University cleanrooms and small device makers develop photoresist one wafer at a time, often by hand over a sink. Results vary, and people breathe developer. They need a floor-standing spin coater and developer: the operator loads one wafer, and the machine puts on developer, rinses both faces and spins the wafer dry. The operator watches throughout, and no blue or ultraviolet light may reach the resist. Liquid must stay out of the house extract. A power failure must not release a spinning wafer.

The site has no vacuum line. Side and rear access is available for service.

This is a middle-priced product: buyers compare quotations, but reliability comes first. The maker is an equipment builder with machining, sheet-metal, welding and assembly shops. Its suppliers offer castings, mouldings, extrusions, plastics fabrication, metal spinning, grinding, coatings and circuit boards.

| Item | Target or limit |
|---|---|
| Volume | 30 a year |
| Wafers | SEMI M1 silicon: 150, 200, 300 mm |
| Speed | at least 4,500 rpm |
| Acceleration, 300 mm wafer | at least 2,500 rpm/s |
| Standstill after the cover is lifted | within 1 s |
| Liquids land | within 2 mm of the wafer's centre |
| Free space beside a 300 mm wafer when loading | 20 mm |
| Cover | stays open; 40 N by hand at most |
| Hand leaning on anything over the bowl | 50 N down, no lasting bend |
| Working surface | 800 to 1,050 mm high |
| Size in use | 750 wide, 1,050 deep, 1,650 high with cover open |
| Dry mass | 200 kg at most |
| On board | at least 8 l each of developer and water |
| Leak | largest vessel's contents held inside |
| Liquids | 2.38% TMAH, deionised water, 20 to 25 °C |
| Services | 220 V single phase, 10 A; nitrogen 0.5 MPa, 6 mm tube; extract 1 m³/min, 50.8 mm tube |

## Design

**What the wafer asks for**

A 300 mm wafer weighs 127 g and has an inertia of ½ × 0.127 × 0.15² = 0.0014 kg m². With chuck, shaft and pulleys I allow 0.002. I design for 5,000 rpm, or 524 rad/s. Accelerating at 2,500 rpm/s (262 rad/s²) takes only 0.5 N m, so stopping sizes the motor. At its rated 2.39 N m a 750 W servo stops the rotor in 0.002 × 524 / 2.39 = 0.44 s. A 400 W motor at its rated 1.27 N m would take 0.82 s and leave little of the second for sensing.

A wafer 1 mm off centre pulls with 0.127 × 0.001 × 524² = 35 N. I therefore add an acrylic centring jig that lies across the rim and hangs in the right door between uses.

The developer attacks aluminium. Everything it runs through is 316 or 316L stainless, PP, HDPE, PEEK, a fluoropolymer or EPDM, apart from the bought filter's PES element. Aluminium stays on the dry side.

**Fitting wet and electrical parts into 750 mm**

Two 10 l pressure canisters of 200 mm diameter and a 120 mm waste can need 520 mm side by side. Electrics beside them, with a servo drive 180 mm deep and two 50 mm posts, would make 800 mm. Electrics under the liquids would sit where leaks go. I put the wet bay in front and a bay 227 mm deep behind a steel partition, with electrics above a shelf and the vacuum pump below. The partition steps back 36 mm near the top to clear the bowl.

The canisters stand on a grating in a PP tray. Under the grating there is 530 × 452 × 50 mm less six ribs, about 11.4 l, which holds one full canister.

**Spindle and chuck**

A motor in line under the spindle would block a vacuum feed from below unless its shaft were hollow, which is a special. I stand the motor 150 mm to one side and drive 1:1 by a 15 mm toothed belt. The shaft is bored 5 mm and ends in a sealed vacuum chamber. Two 6004 bearings, 128 mm apart, run in one bore of an aluminium housing, preloaded by a wave spring. The spindle plate sits on two steel angles in the cabinet, so the bowl carries none of the drive's load.

The PEEK chuck is 120 mm across. A 150 mm wafer then overhangs by 15 mm, and two nozzles at 65 mm radius can rinse the part of its back outside the chuck. A chuck as large as the smallest wafer would cover that surface.

The vacuum valve needs current to vent the chuck. A reservoir and check valve are there to hold the wafer when the mains fail, while the drive's dynamic brake stops it.

**Getting liquid to the centre and the last drop away**

Nozzles in the cover would drip on the wafer after the valve shuts. A linear slide would need its guide and moving tubes beside the bowl, in the mist. I choose a swinging arm of 280 mm reach, pivoted 280 mm from the spin axis, with its tubes inside the hollow pivot. The three nozzles sit side by side across the arm, 5 mm apart. The outer two are √(280² + 5²) = 280.04 mm from the pivot, so each can pass over the centre. Parked, the nozzles stand over a funnel in the rim.

The stepper drives through 3:1. A full step of 1.8° moves the nozzle 2.9 mm, so the driver must use microsteps.

Nitrogen pushes the liquids, because it is already there and does not pulse as a pump does. Each of the three dispense valves has a shut-off and a suck-back piston. At 0.5 MPa the shut-off's 236 mm² gives 118 N, against a spring of 65 N shut and about 73 N open.

**Bowl, air and drain**

The bowl is 457 mm inside, and its floor falls 3° towards a gutter and a 50 mm drain. An air ring under the wafer leads spray down. Liquid and extract air leave together, so a separator follows. Air comes down a 44 mm bore at 11 m/s, then rises round the tube at 1 m³/min / 11,300 mm² = 1.5 m/s. The tube ends about 30 mm below the exhaust opening, so liquid falls on into the waste can.

**A cover that one hand can move**

The stainless lid has a yellow acrylic window and opens 57°. Upright, its handle would be some 640 mm behind the cabinet's front; at 57° it is about 310 mm behind. The lid weighs about 6 kg, with its centre 0.30 m and its handle 0.60 m from the hinge. Two 50 N gas springs have a lever of 0.024 m shut and 0.23 m open. Lifting starts at (59 × 0.30 − 100 × 0.024) / 0.60 = 26 N, and closing at (100 × 0.23 − 59 × 0.11) / 0.60 = 28 N.

**Making thirty a year**

Thirty sets do not pay for moulds or press tools.

- The frame is sawn S235 tube, angle and bar, with laser-cut, folded DC01 skins welded on and powder coated together. Closed tubes get breather holes. The spindle's holes are tapped and reamed after welding.
- Deck, rim and lid are laser-cut stainless, polished. The 3 mm deck takes M4 countersinks 2.2 mm deep.
- Bowl and air ring are spun from 1.5 mm 316L, which asks for round forms and generous corners.
- Shafts, the arm and purge posts and the nozzles are turned. The spindle and drive plates, manifolds and valve bodies are milled, with long passages drilled straight from outside.
- Tray and separator are cut from PP stock and hot-gas welded; rebates and steps locate their parts.

I buy motors, belts, bearings, seals, pump, vessels, filters, meters, regulators, solenoids, gas springs, hinges, castors, controls and switchgear. The valve board is made for this machine.

**Building it**

The welded cabinet gets castors, then pump, electrics, tray, duct, separator and valves. The spindle goes in from above with its motor, belt and vacuum chamber. Bowl and arm drive are hung under the deck, which is lowered over the spindle. Cap, slinger, guard, air ring, chuck, rim and arm follow from above, then the control panels, lid, vessels, doors and covers.

**Check against the brief**

- Volume: met; only the two spun pieces need formers of their own.
- Wafers: met, 150 to 300 mm.
- Both faces: the back is rinsed only outside the 120 mm chuck; to be tested.
- Watching: met, a 348 mm window over a 300 mm wafer.
- Speed: met, 5,000 rpm; the motor allows 6,000.
- Acceleration: met for the drive, 0.5 N m of 2.39.
- Standstill: 0.44 s by calculation; to be tested, because it relies on the chuck's grip. The ring grooves cover 4,350 mm², giving 248 N at 57 kPa and about 1.9 N m with friction of 0.2; braking a 300 mm wafer needs 1.7. If it slips, there is time for a gentler ramp.
- Power failure: not shown; the dynamic brake's torque against that 1.9 N m, and the vacuum left at standstill, have to be worked out and tested.
- Fumes: capture with the lid open, and of what the canisters vent into the cabinet, has to be measured.
- Liquid position: to be tested with the stepper; the geometry allows it.
- Loading space: met, 26 mm to the parked arm.
- Cover: stays open. Below 40 N, the 28 N leaves each gas spring 12 × 0.60 / 0.23 / 2 = 15.7 N for friction, which has to be measured.
- Leaning hand: to be tested on the arm and the shut lid. At its end the load gives the 6 mm arm 50 × 270 / 132 = 102 MPa, but the 3 mm deck round its post also takes 15 N m.
- Working surface: met, 935 mm.
- Size: met with the doors shut, 681 wide over grille and switch, 945 deep, about 1,470 high open.
- Mass: met; I estimate 150 kg, and the drawn pieces may bring it to 165.
- On board: met, 10 l each.
- Leak: met behind the control panel, 11.4 l; missed at the two liquid flowmeters, which stand in front of that panel and so ahead of the tray. They must move behind it, over the tray, and be read through a closed window; how the operator then reaches their needle valves has to be worked out.
- Liquids: met by choice of materials; long exposure to be tested. Nothing on board holds 20 to 25 °C, so the room must.
- Services: 1,200 W is 5.5 A only at a power factor of 1, so the units' input currents have to be added up against 10 A; gas and extract connections met. Extract flow, and whether any liquid is carried over, are to be tested.
- Price: not costed; purchases and shop hours have to be priced before release.

I accept two trade-offs. The 10 l waste can fills before both canisters are empty, so it has a level switch. The arm's foot clears the bowl's flange by only 2 mm.

One other point must change. The lid has no lock, so safety rests on its sensor and the drive's braking. In 0.44 s a hand at 1.6 m/s travels 0.7 m and can reach the wafer while it turns, so the lid needs a lock that opens only at standstill, with a release by tool for power failures. That need is missed: the lock's place and wiring have to be worked out, as the terminals leave only 3 mm of their rail free and the 24 V supply has about 0.5 A to spare. The window is meant to block blue and ultraviolet light, which its sheet's transmission curve must show, but an 8 mm syringe hole in its cover and the 3 mm gap under the lid let some room light in, and loading bares the resist under the open lid, so that need is missed unless the room itself has yellow light. A tighter lid would not help while loading, so the buyer must be asked for yellow light in the room, measured at the open chuck before the first wafer; the answer isn't in yet.

The model that follows still has the unlocked lid, the flowmeters in front and the light gaps. I will not release it until the first two are put right and the buyer has confirmed the room's light.

design.py (build123d, millimetres) builds the pieces and their assembly, and ends with product, the parts list, where each made piece names the folder of its shop programs. Its other words: bodies: what moves as one, the first standing still; joins: how the copies of a body hold; joints: a tree, each at 0 in the pose drawn; stops: copies that meet at the end of a range; loops: pins that close a linkage; couples: gears, screws, belts and cables; springs: their two ends; cables: drawn only; order: each copy with the way it comes from, and how far; show: about six seconds of the product at work; yearly: how many are made in a year; spec: the ratings, loads, sizes and flows of such a product; drives: what moves each axis; tools: tool points with their payload. Part 1 of 7:

FILE: design.py
import math
from functools import cache
from itertools import accumulate

from build123d import *


# x runs from the cabinet's middle, y back from its front face, z up from the floor.
# A pair named _Z or _Y is (from, to) in that frame; a section is (width, height) or (diameter, length).

SIDES = (-1, 1)
CLEAR = {3: 3.4, 4: 4.5, 5: 5.5, 6: 6.6}  # clearance holes
G18 = 9.728  # pipe thread G1/8
PITCH = {3: 0.5, 4: 0.7, 5: 0.8, 6: 1, 8: 1, 12: 1, 20: 1, G18: 0.907}  # metric threads are fine from M8
COUNTERBORE, COUNTERSINK, BLIND_M4 = 8, 2.24, 9.5  # for M4 cap screws; ISO 10642, times the thread; depth of blind threads
K6 = 0.01  # tight seats on shafts
CLINCH_HOLE, STANDOFF_D, STANDOFF_H, WASHER, SPRING_WASHER = 5.4, 7.1, 12, (4.3, 9, 0.8), (4.3, 9, 0.5)
SHEET, SEAM, GAP = 1.5, 0.15, 2  # skins; half a folded corner's gap; round doors and panels

# Cabinet
WIDTH, DEPTH = 650, 750
BASE_Z, DECK_Z = (90, 95), (932, 935)
POST, TUBE_WALL, TUBE_R = 50, 2, 3
BREATHER = 3  # in tubes that are welded shut
SILL_H, RAIL_H = 25, 30
POST_Y = (25, 535, 725)
FRAME_X = WIDTH / 2 - SHEET
POST_X, INNER_X = FRAME_X - POST / 2, FRAME_X - POST
SPAN = 2 * INNER_X
SILL_TOP, RAIL_UNDER = BASE_Z[1] + SILL_H, DECK_Z[0] - RAIL_H
BAY, BAY_MID = POST_Y[1] - POST_Y[0] - POST, (POST_Y[0] + POST_Y[1]) / 2
REAR_BAY, REAR_BAY_MID = POST_Y[2] - POST_Y[1] - POST, (POST_Y[1] + POST_Y[2]) / 2
BEARER_TOP, BEAM, BEAM_T, BEAM_OFF = 665, 50, 6, 43  # angles under the spindle
HINGE_RAIL = (40, 8)
HINGE_RAIL_UNDER = DECK_Z[0] - HINGE_RAIL[1]
PARTITION_Y, PARTITION_STEP, PARTITION_STEP_Z = 520, 36, 775
SHELF_Z = 350  # floor of the electrical bay
TRUNK_X = 256  # the harness runs along both sides
PARTITION_PORTS, SHELF_PORTS, PORT_D = [(-TRUNK_X, 375), (TRUNK_X, 375), (-200, 300)], (-230, 120), 25  # cable ways
PANEL_DEEP, PANEL_SCREW_Z, PANEL_SCREW_OFF = 15, 891, 212
PANEL_PIN_OFF, PANEL_PIN, PANEL_PIN_SHOULDER, PANEL_PIN_IN = 170, (5, 12), 10, 8.5
PANEL_PIN_X = WIDTH / 2 - PANEL_PIN_IN
TAB, TAB_T, TAB_WINDOW, TAB_WINDOW_DOWN = (30, 48), 4, (6, 21), 19.5
HOOK_T, HOOK_H, HOOK_BARB, HOOK_FOOT, HOOK_DOWN, PANEL_TIP, PANEL_LIFT = 2, 6, 7, 10, 28, 20, 9  # an unscrewed panel tips this far, and then lifts off
TAB_HOLE = RAIL_UNDER - PANEL_SCREW_Z
REAR_SCREW_X = 250
VENT_Y, VENT_Z, VENT, VENT_H, LOUVRES = 621, 531, 122, 12, 11
FAN, FAN_T, FAN_PITCH, FAN_HOLE = 120, 25, 105, 114
CASTOR_PLATE, CASTOR_PLATE_T, CASTOR_BOLTS, CASTOR_IN = 80, 4, 62, 42
CASTOR_W, WHEEL_D, WHEEL_W, WHEEL_AT, FOOT_Y = 74, 42, 26, (25, 23), -18
CASTORS = [(s * (WIDTH / 2 - CASTOR_IN), y) for y in (CASTOR_IN, DEPTH - CASTOR_IN) for s in SIDES]
UTILITY, UTILITY_T, UTILITY_MID, UTILITY_SCREW_X = (580, 250), 2, 222, 220  # rear plate
UTILITY_SCREW_Z = (BASE_Z[1] + SILL_H / 2, SHELF_Z - RAIL_H / 2)
MAINS_AT, GAS_INLET_AT = (-230, 280), (-170, 280)  # x and z
ISOLATOR_AT = (REAR_BAY_MID, 800)  # y and z on the right side
ISOLATOR, ISOLATOR_BODY, ISOLATOR_SCREWS, ISOLATOR_SHAFT = (48, 5), (43, 30), 36, 6
MAIN_EARTHS, UTILITY_EARTH, PANEL_EARTH = [(-235, 670), (-235, 640), (-180, 685)], (-130, 280), (40, 780)  # on the base plate, the rear plate and the rear panel

# Doors
LEDGE_Z = (568.5, 571.5)
DOOR_Z, DOOR_DEEP, DOOR_SPLIT = (122.5, LEDGE_Z[0] - GAP), 20, 3
DOOR_W, DOOR_H = INNER_X - GAP - DOOR_SPLIT / 2, DOOR_Z[1] - DOOR_Z[0]
DOOR_X = (DOOR_W + DOOR_SPLIT) / 2
PIVOT_X, PIVOT_Y, PIVOT_D = 263, 7, 6
PIVOT_HOLE, PIVOT_BLOCK, PIVOT_L, DOOR_PIN_L = 6.1, (45, 4), 35, 13
DOOR_SWING, STILE, STILE_OFF, STIFFENER = 118, (20, 30), 21, 15
PULL_X, PULL_Z, PULL, PULL_T = 57, 343.5, (58, 105), 4
POCKET, POCKET_OFF, POCKET_DEEP = (27, 67), 6, 12
PULL_BOX, PULL_STUDS = (42, 70), 88
CATCH_X, CATCH_HOLES, STRIKE = 45, 35, (40, 16)
STIFFENER_X = DOOR_SPLIT / 2 + SHEET + STIFFENER / 2
DOOR_SENSOR_Z, SENSOR_TAB, SENSOR_TAB_Y, SENSOR_GAP = 548, (46, 32, 3), 35, 1

# Console: places on the faceplate are (x, up the slope) from its middle
CONSOLE_FLAT, CONSOLE_REACH, CONSOLE_UNDER, SLOPE = 21, 144, 782, 45
CONSOLE_DROP = CONSOLE_REACH - CONSOLE_FLAT
SLOPE_L = CONSOLE_DROP / math.sin(math.radians(SLOPE))
FACE_T = 2
FACE_SCREWS = [(x, 2.5 + s * 71.5) for s in SIDES for x in (-302, 0, 302)]
CONSOLE_WINDOW = (580, 128)
SCREEN_AT, SCREEN, SCREEN_CUT, DISPLAY = (-84, 2.5), (191, 126), (182, 117), (143, 81)
SCREEN_SEAMS, SCREEN_LAMP_AT = (-49, 52), (87, 57)  # the bezel's two strips, and its pilot lamp
POWER_AT, READOUT_AT, VACUUM_AT, START_AT, RESET_AT, STOP_AT = (-248, 0), (70, 26), (68, -33), (140, 0), (248, 25), (248, -29)
BUTTON_D, BUTTON_HOLE, READOUT, READOUT_CUT = 22, 22.3, 36, 31

# Fluid panel: places are (x, z)
FLUID_Z, FLUID_T = (572, 780), 2
FLUID_Y = POST - FLUID_T
FLUID_SCREW_X, FLUID_SCREW_Z = (-265, 0, 265), (579, 773)
STRIP, STRIP_T, STRIP_OFF = (600, 30), 3, 7  # behind the panel's edges
GRIP_X, GRIP_Z, GRIP, GRIP_HOLES = 246, 672.5, (14, 110, 26), 96
GAS_METER_AT, GAS_METER, GAS_METER_PORTS = (-198, 679), (23, 112, 16), 84
LIQUID_METERS, LIQUID_METER, LIQUID_METER_PORTS = [(-130, 675), (-73, 675)], (26, 104, 27), 76
GAUGES, GAUGE_D, GAUGE_CASE = [(31, 702.5), (158, 702.5)], 50, 43
REGULATORS, REGULATOR_NECK = [(-1, 646), (127, 646)], 28
SELECTORS, SELECTOR_NECK = [(61, 646), (189, 646)], 15
METER_STEM, GAUGE_STEM = 18, 44
REGULATOR_SIDE, SELECTOR_END = (22, 30), (30, 14)  # their ports, from the axis and behind the panel's face
LINK_R, LINK_LEG = 25, 24  # the pipe between these ports

# Lid: places are (x, forward of its rear wall, above its rim)
LID_W, LID_L, LID_SKIRT, LID_BEVEL, LID_LIP = 528, 565, 60, 28, 15
LID_H = LID_SKIRT + LID_BEVEL
LID_JOINT = 10  # from the side bevels to the welds
LID_OPEN, BUMPER_H = 57, 3
LID_EARTH, LUG_SHEET = (-198, 22), 0.8
HINGE_X, HINGE_Y, HINGE_W, KNUCKLE, LEAF, LEAF_T = (-237, 0, 237), 622, 46, 10, 28, 2
HINGE_Z, HINGE_BACK = DECK_Z[1] + KNUCKLE / 2, 6
HINGE_PITCH, HINGE_STUD_OFF, HINGE_STUD_L = 30, 20, 18
WINDOW_AT, OPENING, OPENING_R, PANE, PANE_R, PANE_T = 338, 348, 48, 394, 62, 5
WINDOW_SCREWS = [(a * u, b * v) for u, v in ((184, 98), (98, 184)) for a in SIDES for b in SIDES]
LID_PORT_D, PORT_COVER, PORT_COVER_HOLE, PORT_SCREWS = 38, (76, 5), 8, 62
BOW_POSTS, BOW_CHORD, BOW_RISE, BOW_D, BOW_UP = 102, 128, (12, 33), 12, 24
STRUT_X, STRUT_FOOT, STRUT_HEAD = 231, (390, 944), (509, 41)
STRUT_TUBE, STRUT_ROD, STRUT_END, STRUT_EYE, STRUT_SPACER, STRUT_STROKE, STRUT_GUIDE = (15, 229), 6, 18, (13, 5.8), 10, 180, 25
STRUT_RISE = STRUT_SPACER + 3
STRUT_BLOCK, STRUT_BLOCK_HOLES, STRUT_BLOCK_GRIP = (16, 40, 19), 26, 13
STRUT_BLOCK_X = STRUT_X - STRUT_RISE - STRUT_BLOCK[0] / 2
STRUT_POST = (10, LID_W / 2 - SHEET - STRUT_X - STRUT_RISE)
STRUT_POST_FOOT, STRUT_THREAD = (19, 2), (5, 11)

# Deck and bowl
SPIN_Y = 280
RIM_D, RIM_BORE, RIM_T, RIM_COLLAR_H = 424, 375, 4, 20
DECK_HOLE = RIM_BORE + 2 * SHEET + 1
DECK_SCREW_X, DECK_SCREW_OFF = (-200, 0, 200), (-180, 0, 180)
PURGE_AT, PURGE_POST, SPARE_AT, LID_SENSOR_AT, EARTH_AT = (91, 540), (14, 54), (195, 462), (-255, 102), (-160, 596)
BOWL_BORE, BOWL_FLOOR, BOWL_FLAT_D, BOWL_FALL, BOWL_R = 457, 833, 156, 3, 6  # the floor falls at this angle to a gutter through the drain
BOWL_FLANGE, BOWL_STUD_CIRCLE, BOWL_STUDS, GASKET_T = 498, 484, 8, 2
BOWL_TOP = DECK_Z[0] - GASKET_T
BOWL_COLLAR = (76.2, 12)
DRAIN_D, DRAIN_OFF, DRAIN_L = 50, 125, 90
DRAIN_Y = SPIN_Y + DRAIN_OFF
BOWL_SLOPE = math.tan(math.radians(BOWL_FALL))
GUTTER_Z = BOWL_FLOOR - (DRAIN_OFF - BOWL_FLAT_D / 2) * BOWL_SLOPE
BAFFLE = (62, 30)
AIR_RING_Z, AIR_RING_BORE, AIR_RING_FLAT, AIR_RING_D, AIR_RING_FALL, AIR_RING_H = 885, 46, 270, 360, 22, 36
AIR_RING_SCREWS = 76
RINSE_AT, RINSE_D, RINSE_HOLE, RINSE_TOP = [(s * 65, 0) for s in SIDES], 10, 14, 900  # between the chuck's edge and a 150 wafer's flat
RINSE_BORE, RINSE_JET, PURGE_BORE, PURGE_JET = 3, (1.2, 6), 5, (2, 12)
RINSE_WASHER, RINSE_WASHER_FREE = 1.6, 2  # squeezed by the nozzle's nut
STEM, STEM_COLLAR, STEM_PORT = (12, 16), 20, (6, 7)  # where nozzles pass through sheet

# Centring jig: it lies across the rim, and hangs in the right door between uses
WAFER_SIZES = (150, 200, 300)  # SEMI M1
JIG, JIG_OFF, JIG_ANGLES, JIG_PEG, JIG_SETTING = (412, 96, 5), 93, (45, 135), (10, 29), 4
JIG_EYES, JIG_EYE, JIG_X = 370, (16, 4), 150

# Spindle
SPIN_PLATE, SPIN_PLATE_X, SPIN_PLATE_SCREWS = (280, 150, 10), -65, (250, 124)
SPIN_Z = BEARER_TOP + SPIN_PLATE[2]
DOWEL, DOWEL_HOLE, DOWEL_OFF = (5, 16), 4.97, 100
HOUSING_D, HOUSING_TOP, HOUSING_FLANGE, HOUSING_BOLTS, HOUSING_THROAT = 70, 851, (110, 10), 92, 37
HOUSING_SPIGOT, HOUSING_PILOT = (52, 6), (68, 5)
SPIN_BEARING, SPIN_TRACK, SPIN_BEARING_Z, WAVE_H = (20, 42, 12), 27, (709, 837), 2
SHAFT_BODY_D, SHAFT_NECK_D, SHAFT_NOSE, SHAFT_TAIL_D, SHAFT_BORE, SHAFT_END = 25, 19.8, (16, 22), 9, 5, 618
SHAFT_THREAD_Z, UNDERCUT, SLIDING = (696, 707), (0.6, 2), 0.02
NOSE_MOUTH, NOSE_GROOVE = (9, 8), (13.6, 2)  # lets the vacuum past the chuck's pin; for an O-ring 13 x 1.5
CHUCK_SEAT, CHUCK_TOP, CHUCK_D, CHUCK_T, CHUCK_HUB, CHUCK_SKIRT = 871, 913, 120, 10, 30, (52, 60, 10)
CHUCK_GROOVES, CHUCK_GROOVE, CHUCK_PORT = range(24, 109, 14), (3, 0.8), 4
DRIVE_PIN, DRIVE_PIN_HOLE, DRIVE_PIN_Z, DRIVE_SLOT, NOSE_RING_Z = (4, 28), 3.93, 889, (4.1, 7), 879
WAFER = (300, 0.775)  # SEMI M1
CAP_D, CAP_H, CAP_SKIRT, CAP_BOLTS, CAP_GRIP, CAP_BORE = 90, 18, (82, 14), 60, 8, 45
TROUGH, TROUGH_Z, TROUGH_DRAIN = (26, 43), (4, 10), 4
SLINGER_Z, SLINGER = 860, (34, 9)
GUARD_BORE, GUARD_PILOT, GUARD_TOP = 38, 6, 899
SERVO_X, SERVO_SQ, SERVO_L, SERVO_BOLTS, SERVO_SPIGOT, SERVO_SHAFT, BELT_TAKE_UP = -150, 80, 112, 90, (70, 3), (19, 35), 6
PULLEY_TOP, PULLEY_L, KEY, KEYSEAT = 663, 28, (6, 20), 3.5
CHAMBER, CHAMBER_ROOM, CHAMBER_DROP, CHAMBER_POSTS, LIP_SEAL, SEAL_SLEEVE_L = (32, 82, 30), (16, 20), 35, 68, (12, 22, 7), 16
CHAMBER_TOP = BEARER_TOP - CHAMBER_DROP - SHEET
BELT_GUARD, BELT_GUARD_X = (236, 84, 33), -82
HTD5 = dict(pitch=5, width=15, land=0.57, tooth=2.0, back=1.2)
GT2 = dict(pitch=2, width=6, land=0.25, tooth=0.7, back=0.4)
SPIN_TEETH, SPIN_BELT_TEETH = 30, 90

# Dispense arm
ARM_REACH, ARM_BEARING_ANGLE = 280, 54  # the post's place from the spin axis
ARM_AT = (ARM_REACH * math.cos(math.radians(ARM_BEARING_ANGLE)), SPIN_Y + ARM_REACH * math.sin(math.radians(ARM_BEARING_ANGLE)))
ARM_HEADING, ARM_RANGE = 236.5, (-8, 39.5)
ARM_CENTRE = ARM_BEARING_ANGLE + 180 - ARM_HEADING
ARM_POST_D, ARM_POST_TOP = 38, 978
ARM_FOOT, ARM_FOOT_BOLTS = (58, 60), 48  # under the deck
ARM_FOOT_Z = DECK_Z[0] - ARM_FOOT[1]
ARM_BEARING, ARM_TRACK, ARM_SHAFT_BORE, ARM_SHAFT_END = (20, 32, 7), 23.8, 12, 840
ARM_Z, ARM_W, ARM_HUB, ARM_BOLTS = (984, 990), 22, 46, 29
HEAD, HEAD_SPIGOT, HEAD_SCREWS = (36, 20, 24), (16, 24), 26
NOZZLE, NOZZLE_FLATS, NOZZLE_PITCH, NOZZLE_BORE, NOZZLE_TUBE = (4, 5), (3, 3.5), 5, 1.6, 3.2
NOZZLE_THREAD, HEAD_PASSAGE, HEAD_INLETS = 7, 2.2, [(-6, 8), (0, 18.5), (6, 8)]  # the inlets' y and z
GUIDE_AT, GUIDE, GUIDE_SLOT, GUIDE_SLOT_Z = 150, (10, 18, 24), 4, 17
POT_D, POT_HEAD, POT_DROP, POT_WELL, POT_DRAIN = 14, (18, 1.5), RIM_COLLAR_H, (10, 14), 5  # flush in the rim
POT_AT = tuple(a + ARM_REACH * f(math.radians(ARM_HEADING + ARM_RANGE[1])) for a, f in zip(ARM_AT, (math.cos, math.sin)))
DRIVE_PLATE_X, DRIVE_PLATE_T = (-52, 84), 5
DRIVE_Z = ARM_FOOT_Z - DRIVE_PLATE_T
STEPPER_X, STEPPER, STEPPER_HOLES, ARM_TEETH, ARM_BELT_TEETH = 58.6, (42.3, 48), 31, (60, 20), 100
STEPPER_SPIGOT, STEPPER_TAKE_UP, ARM_THROAT = 22, 3, 29
LUG_ANGLE, LUG, LUG_T, LUG_HUB, STOP_PIN, STOP_PIN_HOLE, STOP_R, HOME_R = 132, (45, 10), 6, 34, (4, 12), 3.97, 24, 40
ARM_FLAT, ARM_FLAT_Z = 9.5, (846, 866)  # under the set screws
LUG_Z = DRIVE_Z - 1 - LUG_T
STOP_HALF = math.degrees(math.asin((LUG[1] + STOP_PIN[0]) / 2 / STOP_R))
STOP_ANGLES = (LUG_ANGLE + ARM_RANGE[0] - STOP_HALF, LUG_ANGLE + ARM_RANGE[1] + STOP_HALF)

# Wet bay
TRAY, TRAY_T, TRAY_REBATE, TRAY_MID = (540, 462, 65), 5, (5.2, 1.5), 284
TRAY_WALL = TRAY[2] - TRAY_T + TRAY_REBATE[1]
RIB, RIB_X = (400, 50 + TRAY_REBATE[1]), [s * x for s in SIDES for x in (40, 125, 210)]
GRATING_PLAY, GRATING_SLOT, GRATING_SLOTS = 2, (160, 16), [(x, s * 105) for x in (-240, -168, -82, 0, 82, 168, 240) for s in SIDES]
CANISTERS, CANISTER, CANISTER_BOSS = [(s * 165, 165) for s in SIDES], (200, 340), 12
BOTTLE, BOTTLE_NECK, BOTTLE_HANDLE, LEVEL_SWITCH_AT, LEVEL_PLUG_H = (120, 430, 220), (56, 18), (130, 22, 40), (-30, 115), 30
LEAK_SENSOR_AT, LEAK_SENSOR_HOLE = (-240, TRAY_MID), 30
SLEEVE_D, SLEEVE_BRIM, SLEEVE_DIP, SLEEVE_RISE, SLEEVE_PLAY, SLEEVE_LIFT = 34, (48, 3), 10, 38, 0.4, 17
SLEEVE_LAND, SLEEVE_GROOVE, SPIGOT_BEAD = 9, (28.4, 2.65), (27, 2)  # for an O-ring 24.5 x 2
SEPARATOR_D, SEPARATOR_WALL, SEPARATOR_Z, SEPARATOR_END_T, SEPARATOR_SCREWS = 140, 5, (450, 605), 15, 100
SPIGOT, SPIGOT_WALL, SOCKET, SEAL_GROOVE, SEPARATOR_STEP = (25, 40), 3, (70, 36), (55.6, 4), 3
DIP_TUBE_Z, COUPLING, COUPLING_Z, HOSE_CLAMP, HOSE_CLAMP_OFF = (490, 715), (58, 90), 728, (0.7, 12), 32
BRACKET_W, BRACKET_T, BRACKET_H, BRACKET_SCREWS = 130, 3, 60, 90
BRACKET_SCREW_Z = SEPARATOR_Z[0] - 40
DUCT_D, DUCT_X, DUCT_Z, DUCT_R, DUCT_WALL, DUCT_START, DUCT_END = 50.8, 220, (545, 240), 80, 2, 62, 801
DUCT_FLANGE, DUCT_BOLTS = (90, 2), 74
VALVE_PLATE, VALVE_PLATE_AT, VALVE_PLATE_SCREWS = (170, 300, 3), (-160, 600), (150, 280)
DISPENSE_AT = {"developer": (-45, 85), "rinse": (0, 85), "back rinse": (45, 85)}
MANIFOLD_AT, TRAP_AT, TRAP_HOLES = (0, -30), (35, -122), 56
FILTER_D, LIQUID_FILTER_L, GAS_FILTER_L, FILTER_CLIP_ARM = 32, 90, 50, 26
FILTER_X, GAS_FILTER_AT = {"developer": 190, "rinse": 125}, (45, 700)  # on the rear beam, and on the partition
DUMP_VALVE, DUMP_NIPPLE, DUMP_COIL, PRESSURE_SWITCH = (22, 22, 28), 6, 34, (19, 40)

# Dispense valves, with heights over their plate
VALVE, VALVE_BOLTS, SHUT_OFF_AT, SUCK_BACK_AT = (38, 68), (26, 54), (0, -15), (0, 15)
VALVE_BODY_H, CYLINDER_TOP, VALVE_CAP_H = 29, 53, 12
VALVE_INLET_Z, VALVE_OUTLET_Z, VALVE_PASSAGE = 10, 19, 4.5
VALVE_ROOM, VALVE_FLOOR, VALVE_SEAT, VALVE_SEAT_Z = 14, 16, (3, 5), 17.5
DIAPHRAGM, VALVE_GASKET_T, SQUEEZED = (5.5, 22, 2), 1, 0.8
POPPET_D, POPPET_STUD = 8, (4, 7)
PISTON, PISTON_ROD, PISTON_PLAY, ROD_RING_Z, RING_GROOVE = (20, 6), 10, 0.06, 38, (2.65, 2)  # for greased O-rings of cord 1.5, squeezed 12%
DIAPHRAGM_ROOM_Z, PILOT_FLOOR, PILOT_PASSAGE, VENT_D = 34, 42.5, 3, 2
VALVE_LIFT, SUCK_BACK = 0.8, 0.2  # a quarter of the seat's bore opens it fully
VALVE_CAP_Z = CYLINDER_TOP + SQUEEZED * VALVE_GASKET_T
DIAPHRAGM_Z = VALVE_BODY_H - SQUEEZED * DIAPHRAGM[2]
PISTON_Z = (VALVE_CAP_Z - VALVE_LIFT - PISTON[1], VALVE_CAP_Z - VALVE_LIFT)
SHUT_OFF_SPRING = dict(wire=1.6, outer=14, active_coils=3, free_length=17.5, fitted_length=11)  # 65 N: shuts when the pilot falls to 0.22 MPa
SUCK_BACK_SPRING = dict(wire=1.3, outer=14, active_coils=3, free_length=18.5, fitted_length=10)  # 35 N: draws back after that, at 0.09 MPa
SPRING_PLAY = 1

# Manifolds, whose galleries run along x at (y, z)
MANIFOLD_BLOCK, MANIFOLD_SCREWS, GALLERY_D, ORIFICE_D = (140, 44, 30), [(-64, 12), (64, 12)], 5, 3.2
STATIONS = {name: 20 * k - 50 for k, name in enumerate((*DISPENSE_AT, "vacuum", "dry", "purge"))}
OUTLET_ROW, FEED_ROW, VENT_ROW = (4, 15), (-4, 8), (-12, 21)
SOLENOID, SOLENOID_COIL, SOLENOID_SCREWS = (18, 28, 20), 34, 12
DISTRIBUTOR, DISTRIBUTOR_X, DISTRIBUTOR_DOWN, DISTRIBUTOR_SCREWS = (80, 34, 20), -102, 28, [(-30, -10), (30, -10)]  # on the front beam
BRANCHES = {"meter": -20, "developer": 0, "rinse": 20}

# Rear bay
PUMP_AT, PUMP_FEET, PUMP_MOUNT = (-60, 612), (140, 90), (20, 15)
RESERVOIR_AT, RESERVOIR, RESERVOIR_FEET = (125, 592), (80, 170), 100
ELECTRIC_PLATE, ELECTRIC_MID, ELECTRIC_SCREWS = (460, 390, 2), 565, (436, 366)
ELECTRIC_Y = PARTITION_Y + STANDOFF_H + ELECTRIC_PLATE[2]
DIN_RAILS, DIN_L, DIN_H, DIN_SCREWS = [(-60, 110), (-60, -90)], 300, 7.5, 250  # places as seen from behind
RAIL_UNITS = {"End stop": (9.5, 50, 28), "Main breaker": (35.6, 85, 68), "Mains filter": (50, 90, 60), "Contactor": (45, 58, 73), "Power supply": (40, 125, 113),
              "Safety relay": (45, 99, 109), "Stepper driver": (34, 118, 76), "PLC": (125, 100, 81), "Pump relay": (17.5, 90, 60), "Terminal": (5.2, 70, 42),
              "Earth terminal": (5.2, 48, 42)}  # width, height, depth
SIGNALS = {"supply": 0, "controller": 0, "arm home": 1, "vacuum switch": 1, "vacuum button": 2, "start": 2, "power": 3, "reset": 1, "stop": 4, "touch panel": 2, "doors": 2,
           "waste": 1, "leak": 1, "lid": 2, "gas": 1, "dump": 1, "valves": 0, "drive": 0, "fan": 0}  # the signal levels that each unit needs beside 24 V and 0 V
TERMINAL_USES = [name for name, levels in SIGNALS.items() for _ in range(max(1, math.ceil(levels / 2)))]
TERMINALS, BRIDGES_APART, BRIDGE_LEG = len(TERMINAL_USES), 10, (2.8, 0.8, 14)
ROWS = (["End stop", "Safety relay", "End stop", "Power supply", "End stop", *["Earth terminal"] * 3, "Pump relay", "Contactor", "Mains filter", "Main breaker", "End stop"],
        ["End stop", "Stepper driver", "End stop", "PLC", *["Terminal"] * TERMINALS, "End stop"])
WIRE_DUCT_AT, WIRE_DUCT = (-60, 5), (300, 40, 60)
SERVO_DRIVE_AT, SERVO_DRIVE_HOLES, PLATE_EARTH_AT = (160, -20), (58, 156), (150, -160)
RESISTOR_AT, RESISTOR, RESISTOR_HOLES = (40, -178), (100, 26, 16), 112
MAINS_CLIP_X, MAINS_CLIP_Y, TOP_CLIPS_AT = 222, (-140, -40, 60), [(120, 186), (-165, 186)]
BOARD, BOARD_AT, BOARD_STANDOFF = (110, 64, 1.6), (150, 115), 8
BOARD_HOLES = [(x, y) for x in (-50, 0, 50) for y in (-27, 27)]
CHANNELS = dict(zip((*STATIONS, "pump", "supply"), (-40, -30, -20, -10, 10, 20, 30, 40)))  # each has two poles at the upper edge and two at the lower
BOARD_TERMINAL_Y, BOARD_POLES = 26, 5

# Tubes, fittings and clips
LIQUID_D, GAS_D, PILOT_D, PORT_DEEP = 6.35, 6, 4, 7
FITTING_RISE, FITTING_REACH, FITTING_GRIP, FITTING_THREAD = 10, 20, 12, 5
STRAIGHT, ELBOW, TEE, RUN_TEE = range(4)
FITTINGS = {"Liquid elbow": (G18, LIQUID_D, ELBOW), "Liquid tee": (G18, LIQUID_D, RUN_TEE), "Liquid fitting": (G18, LIQUID_D, STRAIGHT),
            "Nozzle tube fitting": (G18, NOZZLE_TUBE, STRAIGHT), "Head fitting": (5, NOZZLE_TUBE, STRAIGHT),
            "Rinse elbow": (STEM_PORT[0], LIQUID_D, ELBOW), "Rinse tee": (STEM_PORT[0], LIQUID_D, TEE), "Stem fitting": (STEM_PORT[0], GAS_D, STRAIGHT),
            "Flowmeter elbow": (-12, LIQUID_D, ELBOW), "Gas flowmeter elbow": (-12, GAS_D, ELBOW),
            "Gas elbow": (G18, GAS_D, ELBOW), "Pipe elbow": (G18, GAS_D, ELBOW), "Gas fitting": (G18, GAS_D, STRAIGHT), "Check valve": (G18, GAS_D, STRAIGHT),
            "Pilot fitting": (5, PILOT_D, STRAIGHT), "Pilot elbow": (5, PILOT_D, ELBOW), "Gauge elbow": (-G18, PILOT_D, ELBOW),
            "Vacuum fitting": (G18, GAS_D, STRAIGHT), "Vacuum elbow": (G18, GAS_D, ELBOW), "Vacuum tee": (G18, GAS_D, RUN_TEE)}  # thread (negative if female), tube, form
MAINS_CLIP, TUBE_CLIP, CABLE_CLIP, CLIP_W, CLIP_T, CLIP_ARM = 6.5, 13, 16, 10, 1.2, 16
BEAM_CLIP_OFF, PLATE_CLIP_X, WALL_CLIP_Z, ARM_CLIP_AT = 25, -82, (565, 510), (10, 758)


# Features. Each works on the part being built, at the locations in force.

CUT = Mode.SUBTRACT
UP, DOWN, FRONT, BACK, LEFT, RIGHT = (0, 0, 1), (0, 0, -1), (0, -1, 0), (0, 1, 0), (-1, 0, 0), (1, 0, 0)


def facing(way, x=0, y=0, z=0):
    """A place whose z axis points that way; on a wall, its y axis is up."""
    across = (1, 0, 0) if way[2] else Vector(UP).cross(Vector(way))
    return Location(Plane((x, y, z), across, way))


def spot(place, *point):
    return tuple((place * Pos(*point)).position)


def way_of(place, way):
    return tuple((place * Pos(*way)).position - place.position)


def polar(radius, angle):
    return radius * math.cos(math.radians(angle)), radius * math.sin(math.radians(angle))


def circle_of(diameter, count, start=45):
    return [polar(diameter / 2, start + 360 * k / count) for k in range(count)]


def corners(along, across, at=(0, 0)):
    """Four places on a rectangle, or two if one side is 0."""
    return sorted({(at[0] + a * along / 2, at[1] + b * across / 2) for a in SIDES for b in SIDES})


def mid(pair):
    return (pair[0] + pair[1]) / 2


def rod(d, z0, z1, mode=Mode.ADD):
    with Locations((0, 0, (z0 + z1) / 2)):
        Cylinder(d / 2, abs(z1 - z0), mode=mode)


def holes(places, d, z0, z1):
    with Locations(*places):
        rod(d, z0, z1, CUT)


def drilled(places, d, depth):
    """Blind holes that end in the drill's point, entering against each place's z axis."""
    with Locations(*places):
        turned((0, 0), (0, -depth - 0.3 * d), (d, -depth), (d, 0), mode=CUT)


def tapped(places, m, depth):
    """Blind threads, drilled three pitches deeper."""
    drilled(places, m - PITCH[m], depth + 3 * PITCH[m])
    holes(places, m, -depth, 0)


def ported(ports):
    """A bought unit's threaded ports: (place, thread) by name."""
    for place, m in ports.values():
        holes([place], m, -PORT_DEEP, 0)


def tapped_ports(ports):
    for place, m in ports.values():
        tapped([place], m, PORT_DEEP)


def countersunk(places, m, depth):
    """Holes for ISO 10642 screws, entering against each place's z axis."""
    with Locations(*places):
        CounterSinkHole(CLEAR[m] / 2, COUNTERSINK * m / 2, depth, 90)


def slab(w, h, z0, z1, r=0, mode=Mode.ADD):
    with BuildSketch(Plane.XY.offset(z0), mode=Mode.PRIVATE) as outline:
        RectangleRounded(w, h, r) if r else Rectangle(w, h)
    add(Solid.extrude(outline.sketch.face(), (0, 0, z1 - z0)), mode=mode)


def slot(travel, d, z0, z1, mode=CUT):
    with BuildSketch(Plane.XY.offset(z0), mode=Mode.PRIVATE) as outline:
        SlotCenterToCenter(travel, d)
    add(Solid.extrude(outline.sketch.face(), (0, 0, z1 - z0)), mode=mode)


def hexagon(flats, z0, z1, mode=Mode.ADD):
    with BuildSketch(Plane.XY.offset(z0), mode=Mode.PRIVATE) as outline:
        RegularPolygon(flats / 2, 6, major_radius=False)
    add(Solid.extrude(outline.sketch.face(), (0, 0, z1 - z0)), mode=mode)


def turned(*profile, mode=Mode.ADD):
    """Revolves (diameter, z) or (diameter, z, corner radius) about z."""
    with BuildSketch(Plane.XZ, mode=Mode.PRIVATE) as section:
        Polygon(*[(p[0] / 2, p[1]) for p in profile], align=None)
        for d, z, radius in (p for p in profile if len(p) > 2):
            fillet(section.vertices().sort_by_distance((d / 2, z, 0))[0], radius)
    add(Solid.revolve(section.sketch.face(), 360, Axis.Z), mode=mode)


def fold(turn, reach, t, half, *legs):
    """Folds legs from the edge of a flat that lies on z = 0 to t, with an inner radius of t.
    The edge lies reach along y, turned about z. A leg is (angle, flat length, half width at its root, at its tip)."""
    edge = Rot(Z=turn) * Pos(Y=reach)
    for angle, length, root, tip in legs:
        half, pivot = min(half, root), 2 * t if angle > 0 else -t
        section = Face(Wire.make_polygon([(-half, 0, 0), (half, 0, 0), (half, 0, t), (-half, 0, t)]))
        add(edge * Solid.revolve(section, abs(angle), Axis((0, 0, pivot), (angle, 0, 0))))
        edge = edge * Pos(Z=pivot) * Rot(X=angle) * Pos(Z=-pivot)
        flat = Face(Wire.make_polygon([(-root, 0), (root, 0), (tip, length), (-tip, length)]))
        add(edge * Solid.extrude(flat, (0, 0, t)))
        edge, half = edge * Pos(Y=length), tip


def pan(w, h, deep):
    """A panel with its face on z = 0 and four edges folded up."""
    a, b = w / 2 - 2 * SHEET, h / 2 - 2 * SHEET
    slab(2 * a, 2 * b, 0, SHEET)
    for turn, reach, half in ((0, b, a), (90, a, b), (180, b, a), (270, a, b)):
        fold(turn, reach, SHEET, half - SEAM, (90, deep - 2 * SHEET, half + SHEET - SEAM, half + SHEET - SEAM))


def box_tube(length, w, h):
    """Frame tube along x about the origin, w across y and h high."""
    with Locations(facing(RIGHT)):
        slab(w, h, -length / 2, length / 2, TUBE_R)
        slab(w - 2 * TUBE_WALL, h - 2 * TUBE_WALL, -length / 2, length / 2, TUBE_R - TUBE_WALL, CUT)


# Welded cabinet


def make_base_plate():
    with BuildPart() as plate:
        slab(2 * FRAME_X, DEPTH, 0, BASE_Z[1] - BASE_Z[0], TUBE_R)
        holes([p for x, y in CASTORS for p in corners(CASTOR_BOLTS, CASTOR_BOLTS, (x, y - DEPTH / 2))], 6, 0, BASE_Z[1] - BASE_Z[0])
        holes([(x, y - DEPTH / 2) for x, y in corners(*PUMP_FEET, PUMP_AT) + corners(0, RESERVOIR_FEET, RESERVOIR_AT) + MAIN_EARTHS], 4, 0, BASE_Z[1] - BASE_Z[0])
    return plate.part


@cache
def make_post():
    with BuildPart() as post:
        box_tube(DECK_Z[0] - BASE_Z[1], POST, POST)
    return post.part


PIVOTS = corners(2 * PIVOT_X, 0, (0, PIVOT_Y - POST_Y[0]))


def make_front_sill():
    with BuildPart() as sill:
        box_tube(SPAN, POST, SILL_H)
        holes(PIVOTS, PIVOT_HOLE, -SILL_H, SILL_H)
        holes([p for s in SIDES for p in corners(CATCH_HOLES, 0, (s * CATCH_X, DOOR_DEEP + 7.5 - POST_Y[0]))], 3, 0, SILL_H)
    return sill.part


def make_rear_sill():
    with BuildPart() as sill:
        box_tube(SPAN, POST, SILL_H)
        holes([facing(BACK, s * UTILITY_SCREW_X) for s in SIDES], 4, 0, POST)
    return sill.part


@cache
def make_side_sill():
    with BuildPart() as sill:
        box_tube(BAY, POST, SILL_H)
        holes(corners(2 * PANEL_PIN_OFF, 0, (0, PANEL_PIN_X - POST_X)), PANEL_PIN[0] + 0.1, 0, SILL_H)
    return sill.part


@cache
def make_short_sill():
    with BuildPart() as sill:
        box_tube(REAR_BAY, POST, SILL_H)
        holes([facing(BACK)], BREATHER, 0, POST)
    return sill.part


def make_front_rail():
    with BuildPart() as rail:
        box_tube(SPAN, RAIL_H, POST)  # upright, to pass the bowl's flange
        holes([(x, 0) for x in DECK_SCREW_X], 4, 0, POST)
    return rail.part


def make_rear_rail():
    with BuildPart() as rail:
        box_tube(SPAN, POST, RAIL_H)
        holes([(x, 0) for x in DECK_SCREW_X], 4, 0, RAIL_H)
    return rail.part


@cache
def make_side_rail():
    with BuildPart() as rail:
        box_tube(BAY, POST, RAIL_H)
        holes([(x, 0) for x in DECK_SCREW_OFF], 4, 0, RAIL_H)
    return rail.part


@cache
def make_short_rail():
    with BuildPart() as rail:
        box_tube(REAR_BAY, POST, RAIL_H)
        holes([facing(DOWN)], BREATHER, 0, POST)
    return rail.part


def make_shelf_rail():
    with BuildPart() as rail:
        box_tube(SPAN, POST, RAIL_H)
        holes([facing(BACK, s * UTILITY_SCREW_X) for s in SIDES], 4, 0, POST)
        holes(corners(2 * PANEL_PIN_OFF, 0, (0, POST / 2 - PANEL_PIN_IN)), PANEL_PIN[0] + 0.1, 0, RAIL_H)
    return rail.part


def make_hinge_rail():
    with BuildPart() as rail:
        slab(SPAN, HINGE_RAIL[0], -HINGE_RAIL[1], 0)
        holes([p for x in HINGE_X for p in corners(HINGE_PITCH, 0, (x, 0))], CLEAR[5], -HINGE_RAIL[1], 0)  # oversize: the deck locates the studs
        holes([(EARTH_AT[0], 0)], 4, -HINGE_RAIL[1], 0)
    return rail.part


@cache
def make_bearer():
    with BuildPart() as bearer:
        box_tube(BAY, RAIL_H, POST)
        holes([facing(DOWN)], BREATHER, 0, POST)
    return bearer.part


def spindle_beam(side):
    """Angle along x with its top on z = 0 and its free edge on y = 0."""
    row = side * (SPIN_PLATE_SCREWS[1] / 2 - BEAM_OFF)
    with Locations((0, side * BEAM / 2)):
        slab(SPAN, BEAM, -BEAM_T, 0)
    with Locations((0, side * (BEAM - BEAM_T / 2))):
        slab(SPAN, BEAM_T, -BEAM, 0)
    holes(corners(SPIN_PLATE_SCREWS[0], 0, (SPIN_PLATE_X, row)), 6, -BEAM_T, 0)
    holes([(SPIN_PLATE_X - side * DOWEL_OFF, row)], DOWEL[0], -BEAM_T, 0)
    holes(corners(2 * (TRUNK_X - CLIP_ARM), 0, (0, side * BEAM_CLIP_OFF)), 4, -BEAM_T, 0)


def make_front_beam():
    with BuildPart() as beam:
        spindle_beam(-1)
        holes([facing(BACK, DISTRIBUTOR_X + x, -BEAM, z - DISTRIBUTOR_DOWN) for x, z in DISTRIBUTOR_SCREWS], 4, 0, BEAM_T)
    return beam.part


def make_rear_beam():
    with BuildPart() as beam:
        spindle_beam(1)
        holes([(x - FILTER_CLIP_ARM, BEAM_CLIP_OFF) for x in FILTER_X.values()], 4, -BEAM_T, 0)
    return beam.part


def side_skin():
    """Drawn flat: x is the cabinet's depth, y its height over the floor."""
    with Locations((DEPTH / 2, mid((BASE_Z[0], DECK_Z[0])))):
        slab(DEPTH, DECK_Z[0] - BASE_Z[0], 0, SHEET)
    with Locations((BAY_MID, mid((SILL_TOP, RAIL_UNDER)))):
        slab(BAY, RAIL_UNDER - SILL_TOP, 0, SHEET, 2, CUT)
    with Locations((VENT_Y, VENT_Z)):
        rod(FAN_HOLE, 0, SHEET, CUT)
        holes(corners(FAN_PITCH, FAN_PITCH), CLEAR[4], 0, SHEET)


def make_side_skin():
    with BuildPart() as skin, Locations((0, -BASE_Z[0])):
        side_skin()
    return skin.part


def make_switch_skin():
    """The right side's skin carries the main switch."""
    with BuildPart() as skin, Locations((0, -BASE_Z[0])):
        side_skin()
        holes([ISOLATOR_AT], ISOLATOR_SHAFT + 4, 0, SHEET)
        holes(corners(ISOLATOR_SCREWS, ISOLATOR_SCREWS, ISOLATOR_AT), CLEAR[4], 0, SHEET)
    return skin.part


PARTITION_NUTS = corners(BRACKET_SCREWS, 0, (0, BRACKET_SCREW_Z)) + [(DUCT_X + x, DUCT_Z[1] + z) for x, z in circle_of(DUCT_BOLTS, 4)]
CLIP_NUTS = [(s * (TRUNK_X - CLIP_ARM), z) for s in SIDES for z in WALL_CLIP_Z] + [(ARM_CLIP_AT[0], ARM_CLIP_AT[1] - CLIP_ARM), (GAS_FILTER_AT[0], GAS_FILTER_AT[1] - FILTER_CLIP_ARM)]
VALVE_STANDOFFS = corners(*VALVE_PLATE_SCREWS, VALVE_PLATE_AT)
ELECTRIC_STANDOFFS = corners(*ELECTRIC_SCREWS, (0, ELECTRIC_MID))


def make_partition():
    """Drawn as seen from the front, y being the height over the floor; it steps back behind the bowl."""
    bend = PARTITION_STEP_Z - 2 * SHEET
    with BuildPart() as wall:
        with Locations((0, mid((BASE_Z[1], bend)))):
            slab(SPAN, bend - BASE_Z[1], 0, SHEET)
        fold(0, bend, SHEET, INNER_X, (-90, PARTITION_STEP - 3 * SHEET, INNER_X, INNER_X), (90, DECK_Z[0] - 1 - PARTITION_STEP_Z - SHEET, INNER_X, INNER_X))
        holes(PARTITION_PORTS, PORT_D, 0, SHEET)
        holes([(DUCT_X, DUCT_Z[1])], DUCT_D + 2, 0, SHEET)
        holes(PARTITION_NUTS + CLIP_NUTS, CLINCH_HOLE, 0, SHEET)
        holes(VALVE_STANDOFFS + ELECTRIC_STANDOFFS, STANDOFF_D, 0, SHEET)
    return wall.part


SHELF_Y = (PARTITION_Y + SHEET, DEPTH - PANEL_DEEP - TAB_T - 6)


def make_shelf():
    with BuildPart() as shelf:
        slab(SPAN - 1, SHELF_Y[1] - SHELF_Y[0], 0, SHEET)
        holes([(x, 0) for x in SHELF_PORTS], PORT_D, 0, SHEET)
    return shelf.part


def make_ledge():
    with BuildPart() as ledge:
        slab(SPAN, POST, 0, LEDGE_Z[1] - LEDGE_Z[0])
        holes(PIVOTS, PIVOT_HOLE, 0, LEDGE_Z[1] - LEDGE_Z[0])
    return ledge.part


def make_sensor_tab():
    """Hangs from the ledge and holds a sensor behind each door; y is the height over the floor."""
    w, h, t = SENSOR_TAB
    with BuildPart() as tab:
        with Locations((0, LEDGE_Z[0] - h / 2)):
            slab(w, h, 0, t)
        holes(corners(2 * STIFFENER_X, 0, (0, DOOR_SENSOR_Z)), 8, 0, t)
    return tab.part


def make_soffit():
    # closes the recess over the fluid panel
    with BuildPart() as soffit:
        slab(SPAN, POST, 0, SHEET)
    return soffit.part


@cache
def make_panel_strip():
    with BuildPart() as strip:
        with Locations((0, -STRIP_OFF)):
            slab(*STRIP, 0, STRIP_T)
        holes([(x, 0) for x in FLUID_SCREW_X], 4, 0, STRIP_T)
    return strip.part


@cache
def make_panel_tab():
    with BuildPart() as tab:
        with Locations((0, TAB_HOLE - TAB[1] / 2)):
            slab(*TAB, -TAB_T, 0)
        with Locations((0, -TAB_WINDOW_DOWN)):
            slab(*TAB_WINDOW, -TAB_T, 0, 1, CUT)
        rod(5, -TAB_T, 0, CUT)
    return tab.part


HOOK_REACH = PANEL_DEEP + TAB_T + PANEL_TIP


@cache
def make_panel_hook():
    """Its foot is spot-welded inside a panel whose face lies on x = 0. It passes through the tab's window, and its barb, toward -y, catches the panel when the screws are out."""
    bend, root, neck, tip, top = SHEET + 2 * HOOK_T, PANEL_DEEP - 3, PANEL_DEEP - 1, HOOK_REACH + HOOK_H, HOOK_H + HOOK_BARB
    with BuildPart() as hook:
        with BuildSketch():
            Polygon((bend, -HOOK_BARB), (root, -HOOK_BARB), (neck, 0), (HOOK_REACH, 0), (HOOK_REACH, -HOOK_BARB), (tip - 3, -HOOK_BARB), (tip, 0), (tip, HOOK_H), (neck, HOOK_H), (root, top), (bend, top), align=None)
        extrude(amount=HOOK_T / 2, both=True)
        with Locations((0, HOOK_H / 2, -HOOK_T / 2)):
            fold(90, -bend, HOOK_T, HOOK_H / 2 + HOOK_BARB, (90, HOOK_FOOT, *[HOOK_H / 2 + HOOK_BARB] * 2))
    return hook.part


@cache
def make_panel_pin():
    """Its shoulder carries the panel at the height of the screws."""
    (d, length), seat = PANEL_PIN, TUBE_WALL + GAP
    with BuildPart() as pin:
        turned((0, 0), (d, 0), (d, TUBE_WALL), (PANEL_PIN_SHOULDER, TUBE_WALL), (PANEL_PIN_SHOULDER, seat), (d, seat), (d, length - 2), (d - 2, length), (0, length))
    return pin.part


FACE_STEP = FACE_T / math.sin(math.radians(SLOPE))  # the faceplate lies on the shell's slope


def make_console_shell():
    """Drawn on its slope, z inward and y up the slope, from the faceplate's middle."""
    setback = 2 * SHEET * math.tan(math.radians(SLOPE / 2))
    reach = SLOPE_L / 2 + FACE_T - setback
    front = DECK_Z[1] - CONSOLE_DROP - FACE_STEP - CONSOLE_UNDER
    with BuildPart() as shell:
        slab(2 * FRAME_X, 2 * reach, 0, SHEET)
        fold(0, reach, SHEET, FRAME_X, (SLOPE, CONSOLE_FLAT - FACE_STEP - setback, FRAME_X, FRAME_X))
        fold(180, reach, SHEET, FRAME_X, (90 - SLOPE, front - setback - 2 * SHEET, FRAME_X, FRAME_X), (90, CONSOLE_REACH - 2 * SHEET, FRAME_X, FRAME_X))
        with Locations((0, SCREEN_AT[1])):
            slab(*CONSOLE_WINDOW, 0, SHEET, 5, CUT)
        holes(FACE_SCREWS, CLINCH_HOLE, 0, SHEET)
    return shell.part


@cache
def make_console_cheek():
    """Drawn flat from its top rear corner."""
    low = CONSOLE_UNDER - DECK_Z[1]
    with BuildPart() as cheek:
        with BuildSketch():
            Polygon((0, 0), (-CONSOLE_FLAT, 0), (-CONSOLE_REACH, -CONSOLE_DROP), (-CONSOLE_REACH, low), (0, low), align=None)
        extrude(amount=SHEET)
    return cheek.part


# Panels and doors


@cache
def make_service_panel():
    height, middle = RAIL_UNDER - SILL_TOP - 2 * GAP, mid((SILL_TOP, RAIL_UNDER))
    with BuildPart() as panel:
        pan(BAY - 2 * GAP, height, PANEL_DEEP)
        holes(corners(2 * PANEL_SCREW_OFF, 0, (0, PANEL_SCREW_Z - middle)), CLEAR[5], 0, SHEET)
        holes([facing(BACK, s * PANEL_PIN_OFF, -height / 2, PANEL_PIN_IN) for s in SIDES], PANEL_PIN[0] + 1, 0, SHEET)
    return panel.part


def make_rear_panel():
    height = RAIL_UNDER - SHELF_Z
    with BuildPart() as panel:
        pan(SPAN - 2 * GAP, height - 2 * GAP, PANEL_DEEP)
        holes(corners(2 * REAR_SCREW_X, 0, (0, height / 2 - TAB_HOLE)), CLEAR[5], 0, SHEET)
        holes([(PANEL_EARTH[0], PANEL_EARTH[1] - mid((SHELF_Z, RAIL_UNDER)))], CLEAR[4], 0, SHEET)
        holes([facing(BACK, s * PANEL_PIN_OFF, GAP - height / 2, PANEL_PIN_IN) for s in SIDES], PANEL_PIN[0] + 1, 0, SHEET)
    return panel.part


def make_utility_plate():
    """Drawn as seen from inside, y being the height over the floor."""
    with BuildPart() as plate:
        with Locations((0, UTILITY_MID)):
            slab(*UTILITY, 0, UTILITY_T, 3)
        holes([(s * UTILITY_SCREW_X, z) for s in SIDES for z in UTILITY_SCREW_Z], CLEAR[4], 0, UTILITY_T)
        holes([(DUCT_X, DUCT_Z[1])], DUCT_D + 2, 0, UTILITY_T)
        holes([MAINS_AT], 20.3, 0, UTILITY_T)
        holes([GAS_INLET_AT], 12.3, 0, UTILITY_T)
        holes([UTILITY_EARTH], CLEAR[4], 0, UTILITY_T)
        with Locations((PUMP_AT[0], UTILITY_MID - 30)), GridLocations(70, 14, 3, 7):
            slot(50, 6, 0, UTILITY_T)  # air for the pump
    return plate.part


def door(side):
    """A door with its face on z = 0, z inward; its pivot lies toward side * x."""
    pan(DOOR_W, DOOR_H, DOOR_DEEP)
    with Locations((side * (PULL_X - DOOR_X), PULL_Z - mid(DOOR_Z))):
        slab(PULL_BOX[0] + 1, PULL_BOX[1] + 1, 0, SHEET, 3, CUT)
        holes(corners(0, PULL_STUDS), CLEAR[4], 0, SHEET)
    holes([facing(BACK, side * (PIVOT_X - DOOR_X), 0, PIVOT_Y)], PIVOT_HOLE, -DOOR_H, DOOR_H)


def make_left_door():
    with BuildPart() as leaf:
        door(1)
    return leaf.part


def make_right_door():
    with BuildPart() as leaf:
        door(-1)
    return leaf.part


@cache
def make_door_strike():
    with BuildPart() as strike:
        slab(*STRIKE, 0, SHEET)
    return strike.part


@cache
def make_door_stiffener():
    """A tube in the door's free edge keeps it from twisting."""
    with BuildPart() as stiffener:
        box_tube(DOOR_H - 4 * SHEET - 1, STIFFENER, STIFFENER)
    return stiffener.part

@cache
def make_door_stile():
    """A tube between the pivot blocks backs the door where it bears on the post when open."""
    with BuildPart() as stile:
        box_tube(DOOR_H - 2 * (SHEET + PIVOT_BLOCK[1]), *STILE)
        holes([facing(BACK)], BREATHER, 0, POST)
    return stile.part


@cache
def make_pivot_block():
    """Ties a door's flanges together in the corner; the pivot lies on the origin and the door's edge toward +x."""
    (length, t), edge = PIVOT_BLOCK, DOOR_X + DOOR_W / 2 - SHEET - PIVOT_X
    with BuildPart() as block:
        with Locations((edge - length / 2, mid((2 * SHEET, DOOR_DEEP)) - PIVOT_Y)):
            slab(length, DOOR_DEEP - 2 * SHEET, -t / 2, t / 2)
        rod(PIVOT_HOLE, -t, t, CUT)
    return block.part


@cache
def make_door_pin():
    """Drops through the ledge as the door's upper pivot, and lifts out by its knob."""
    with BuildPart() as pin:
        turned((0, -DOOR_PIN_L), (PIVOT_D - 1.5, -DOOR_PIN_L), (PIVOT_D, 1.5 - DOOR_PIN_L), (PIVOT_D, 0), (9, 0), (9, 6), (5, 11), (0, 11))
    return pin.part


def make_faceplate():
    with BuildPart() as plate:
        slab(2 * FRAME_X - 0.6, SLOPE_L, -FACE_T, 0, 1)
        holes(FACE_SCREWS, CLEAR[4], -FACE_T, 0)
        holes([POWER_AT, VACUUM_AT, START_AT, RESET_AT, STOP_AT], BUTTON_HOLE, -FACE_T, 0)
        with Locations(SCREEN_AT):
            slab(*SCREEN_CUT, -FACE_T, 0, 1, CUT)
        with Locations(READOUT_AT):
            slab(READOUT_CUT, READOUT_CUT, -FACE_T, 0, 1, CUT)
    return plate.part


METER_PORTS = corners(0, GAS_METER_PORTS, GAS_METER_AT) + [p for at in LIQUID_METERS for p in corners(0, LIQUID_METER_PORTS, at)]
GRIP_SCREWS = corners(2 * GRIP_X, GRIP_HOLES, (0, GRIP_Z))
FLUID_SCREWS = [(x, z) for z in FLUID_SCREW_Z for x in FLUID_SCREW_X]


def make_fluid_panel():
    """Its face lies on z = 0, y being the height over the floor."""
    with BuildPart() as panel:
        with Locations((0, mid(FLUID_Z))):
            slab(SPAN - 2, FLUID_Z[1] - FLUID_Z[0], -FLUID_T, 0, 2)
        holes(FLUID_SCREWS + GRIP_SCREWS, CLEAR[4], -FLUID_T, 0)
        holes(METER_PORTS, 12.3, -FLUID_T, 0)
        holes(GAUGES, GAUGE_CASE + 0.5, -FLUID_T, 0)
        holes(REGULATORS, REGULATOR_NECK + 0.5, -FLUID_T, 0)
        holes(SELECTORS, SELECTOR_NECK + 0.3, -FLUID_T, 0)
    return panel.part


# Lid: drawn lying on its top, z inward and y toward the hinges

WINDOW_Y = LID_L / 2 - WINDOW_AT
LID_SETBACK = 2 * SHEET * math.tan(math.pi / 8)
LID_FLAT_X, LID_FLAT_Y = (size / 2 - LID_BEVEL - LID_SETBACK for size in (LID_W, LID_L))


def lid_skirt(turn, reach, half):
    """Bevel, wall and lip along one edge of the top. Bevels and lips are mitred; the front and rear walls cover the ends of the side walls."""
    lean, outside = math.sqrt(0.5), half + LID_SETBACK + LID_BEVEL
    bevel, root = LID_BEVEL / lean - 2 * LID_SETBACK, half + SHEET * lean - SEAM
    wall = outside - SHEET if turn % 180 else outside
    fold(turn, reach, SHEET, half - SEAM, (45, bevel, root, root + bevel * lean), (45, LID_SKIRT - LID_SETBACK - 2 * SHEET, wall, wall),
         (90, LID_LIP - 2 * SHEET, outside - 2 * SHEET, outside - LID_LIP))


@cache
def make_lid_side():
    """Welded to the top and down both corners, and the seams polished away."""
    with BuildPart() as side:
        with Locations((LID_FLAT_X - LID_JOINT / 2, 0)):
            slab(LID_JOINT, 2 * LID_FLAT_Y, 0, SHEET)
        lid_skirt(270, LID_FLAT_X, LID_FLAT_Y)
    return side.part
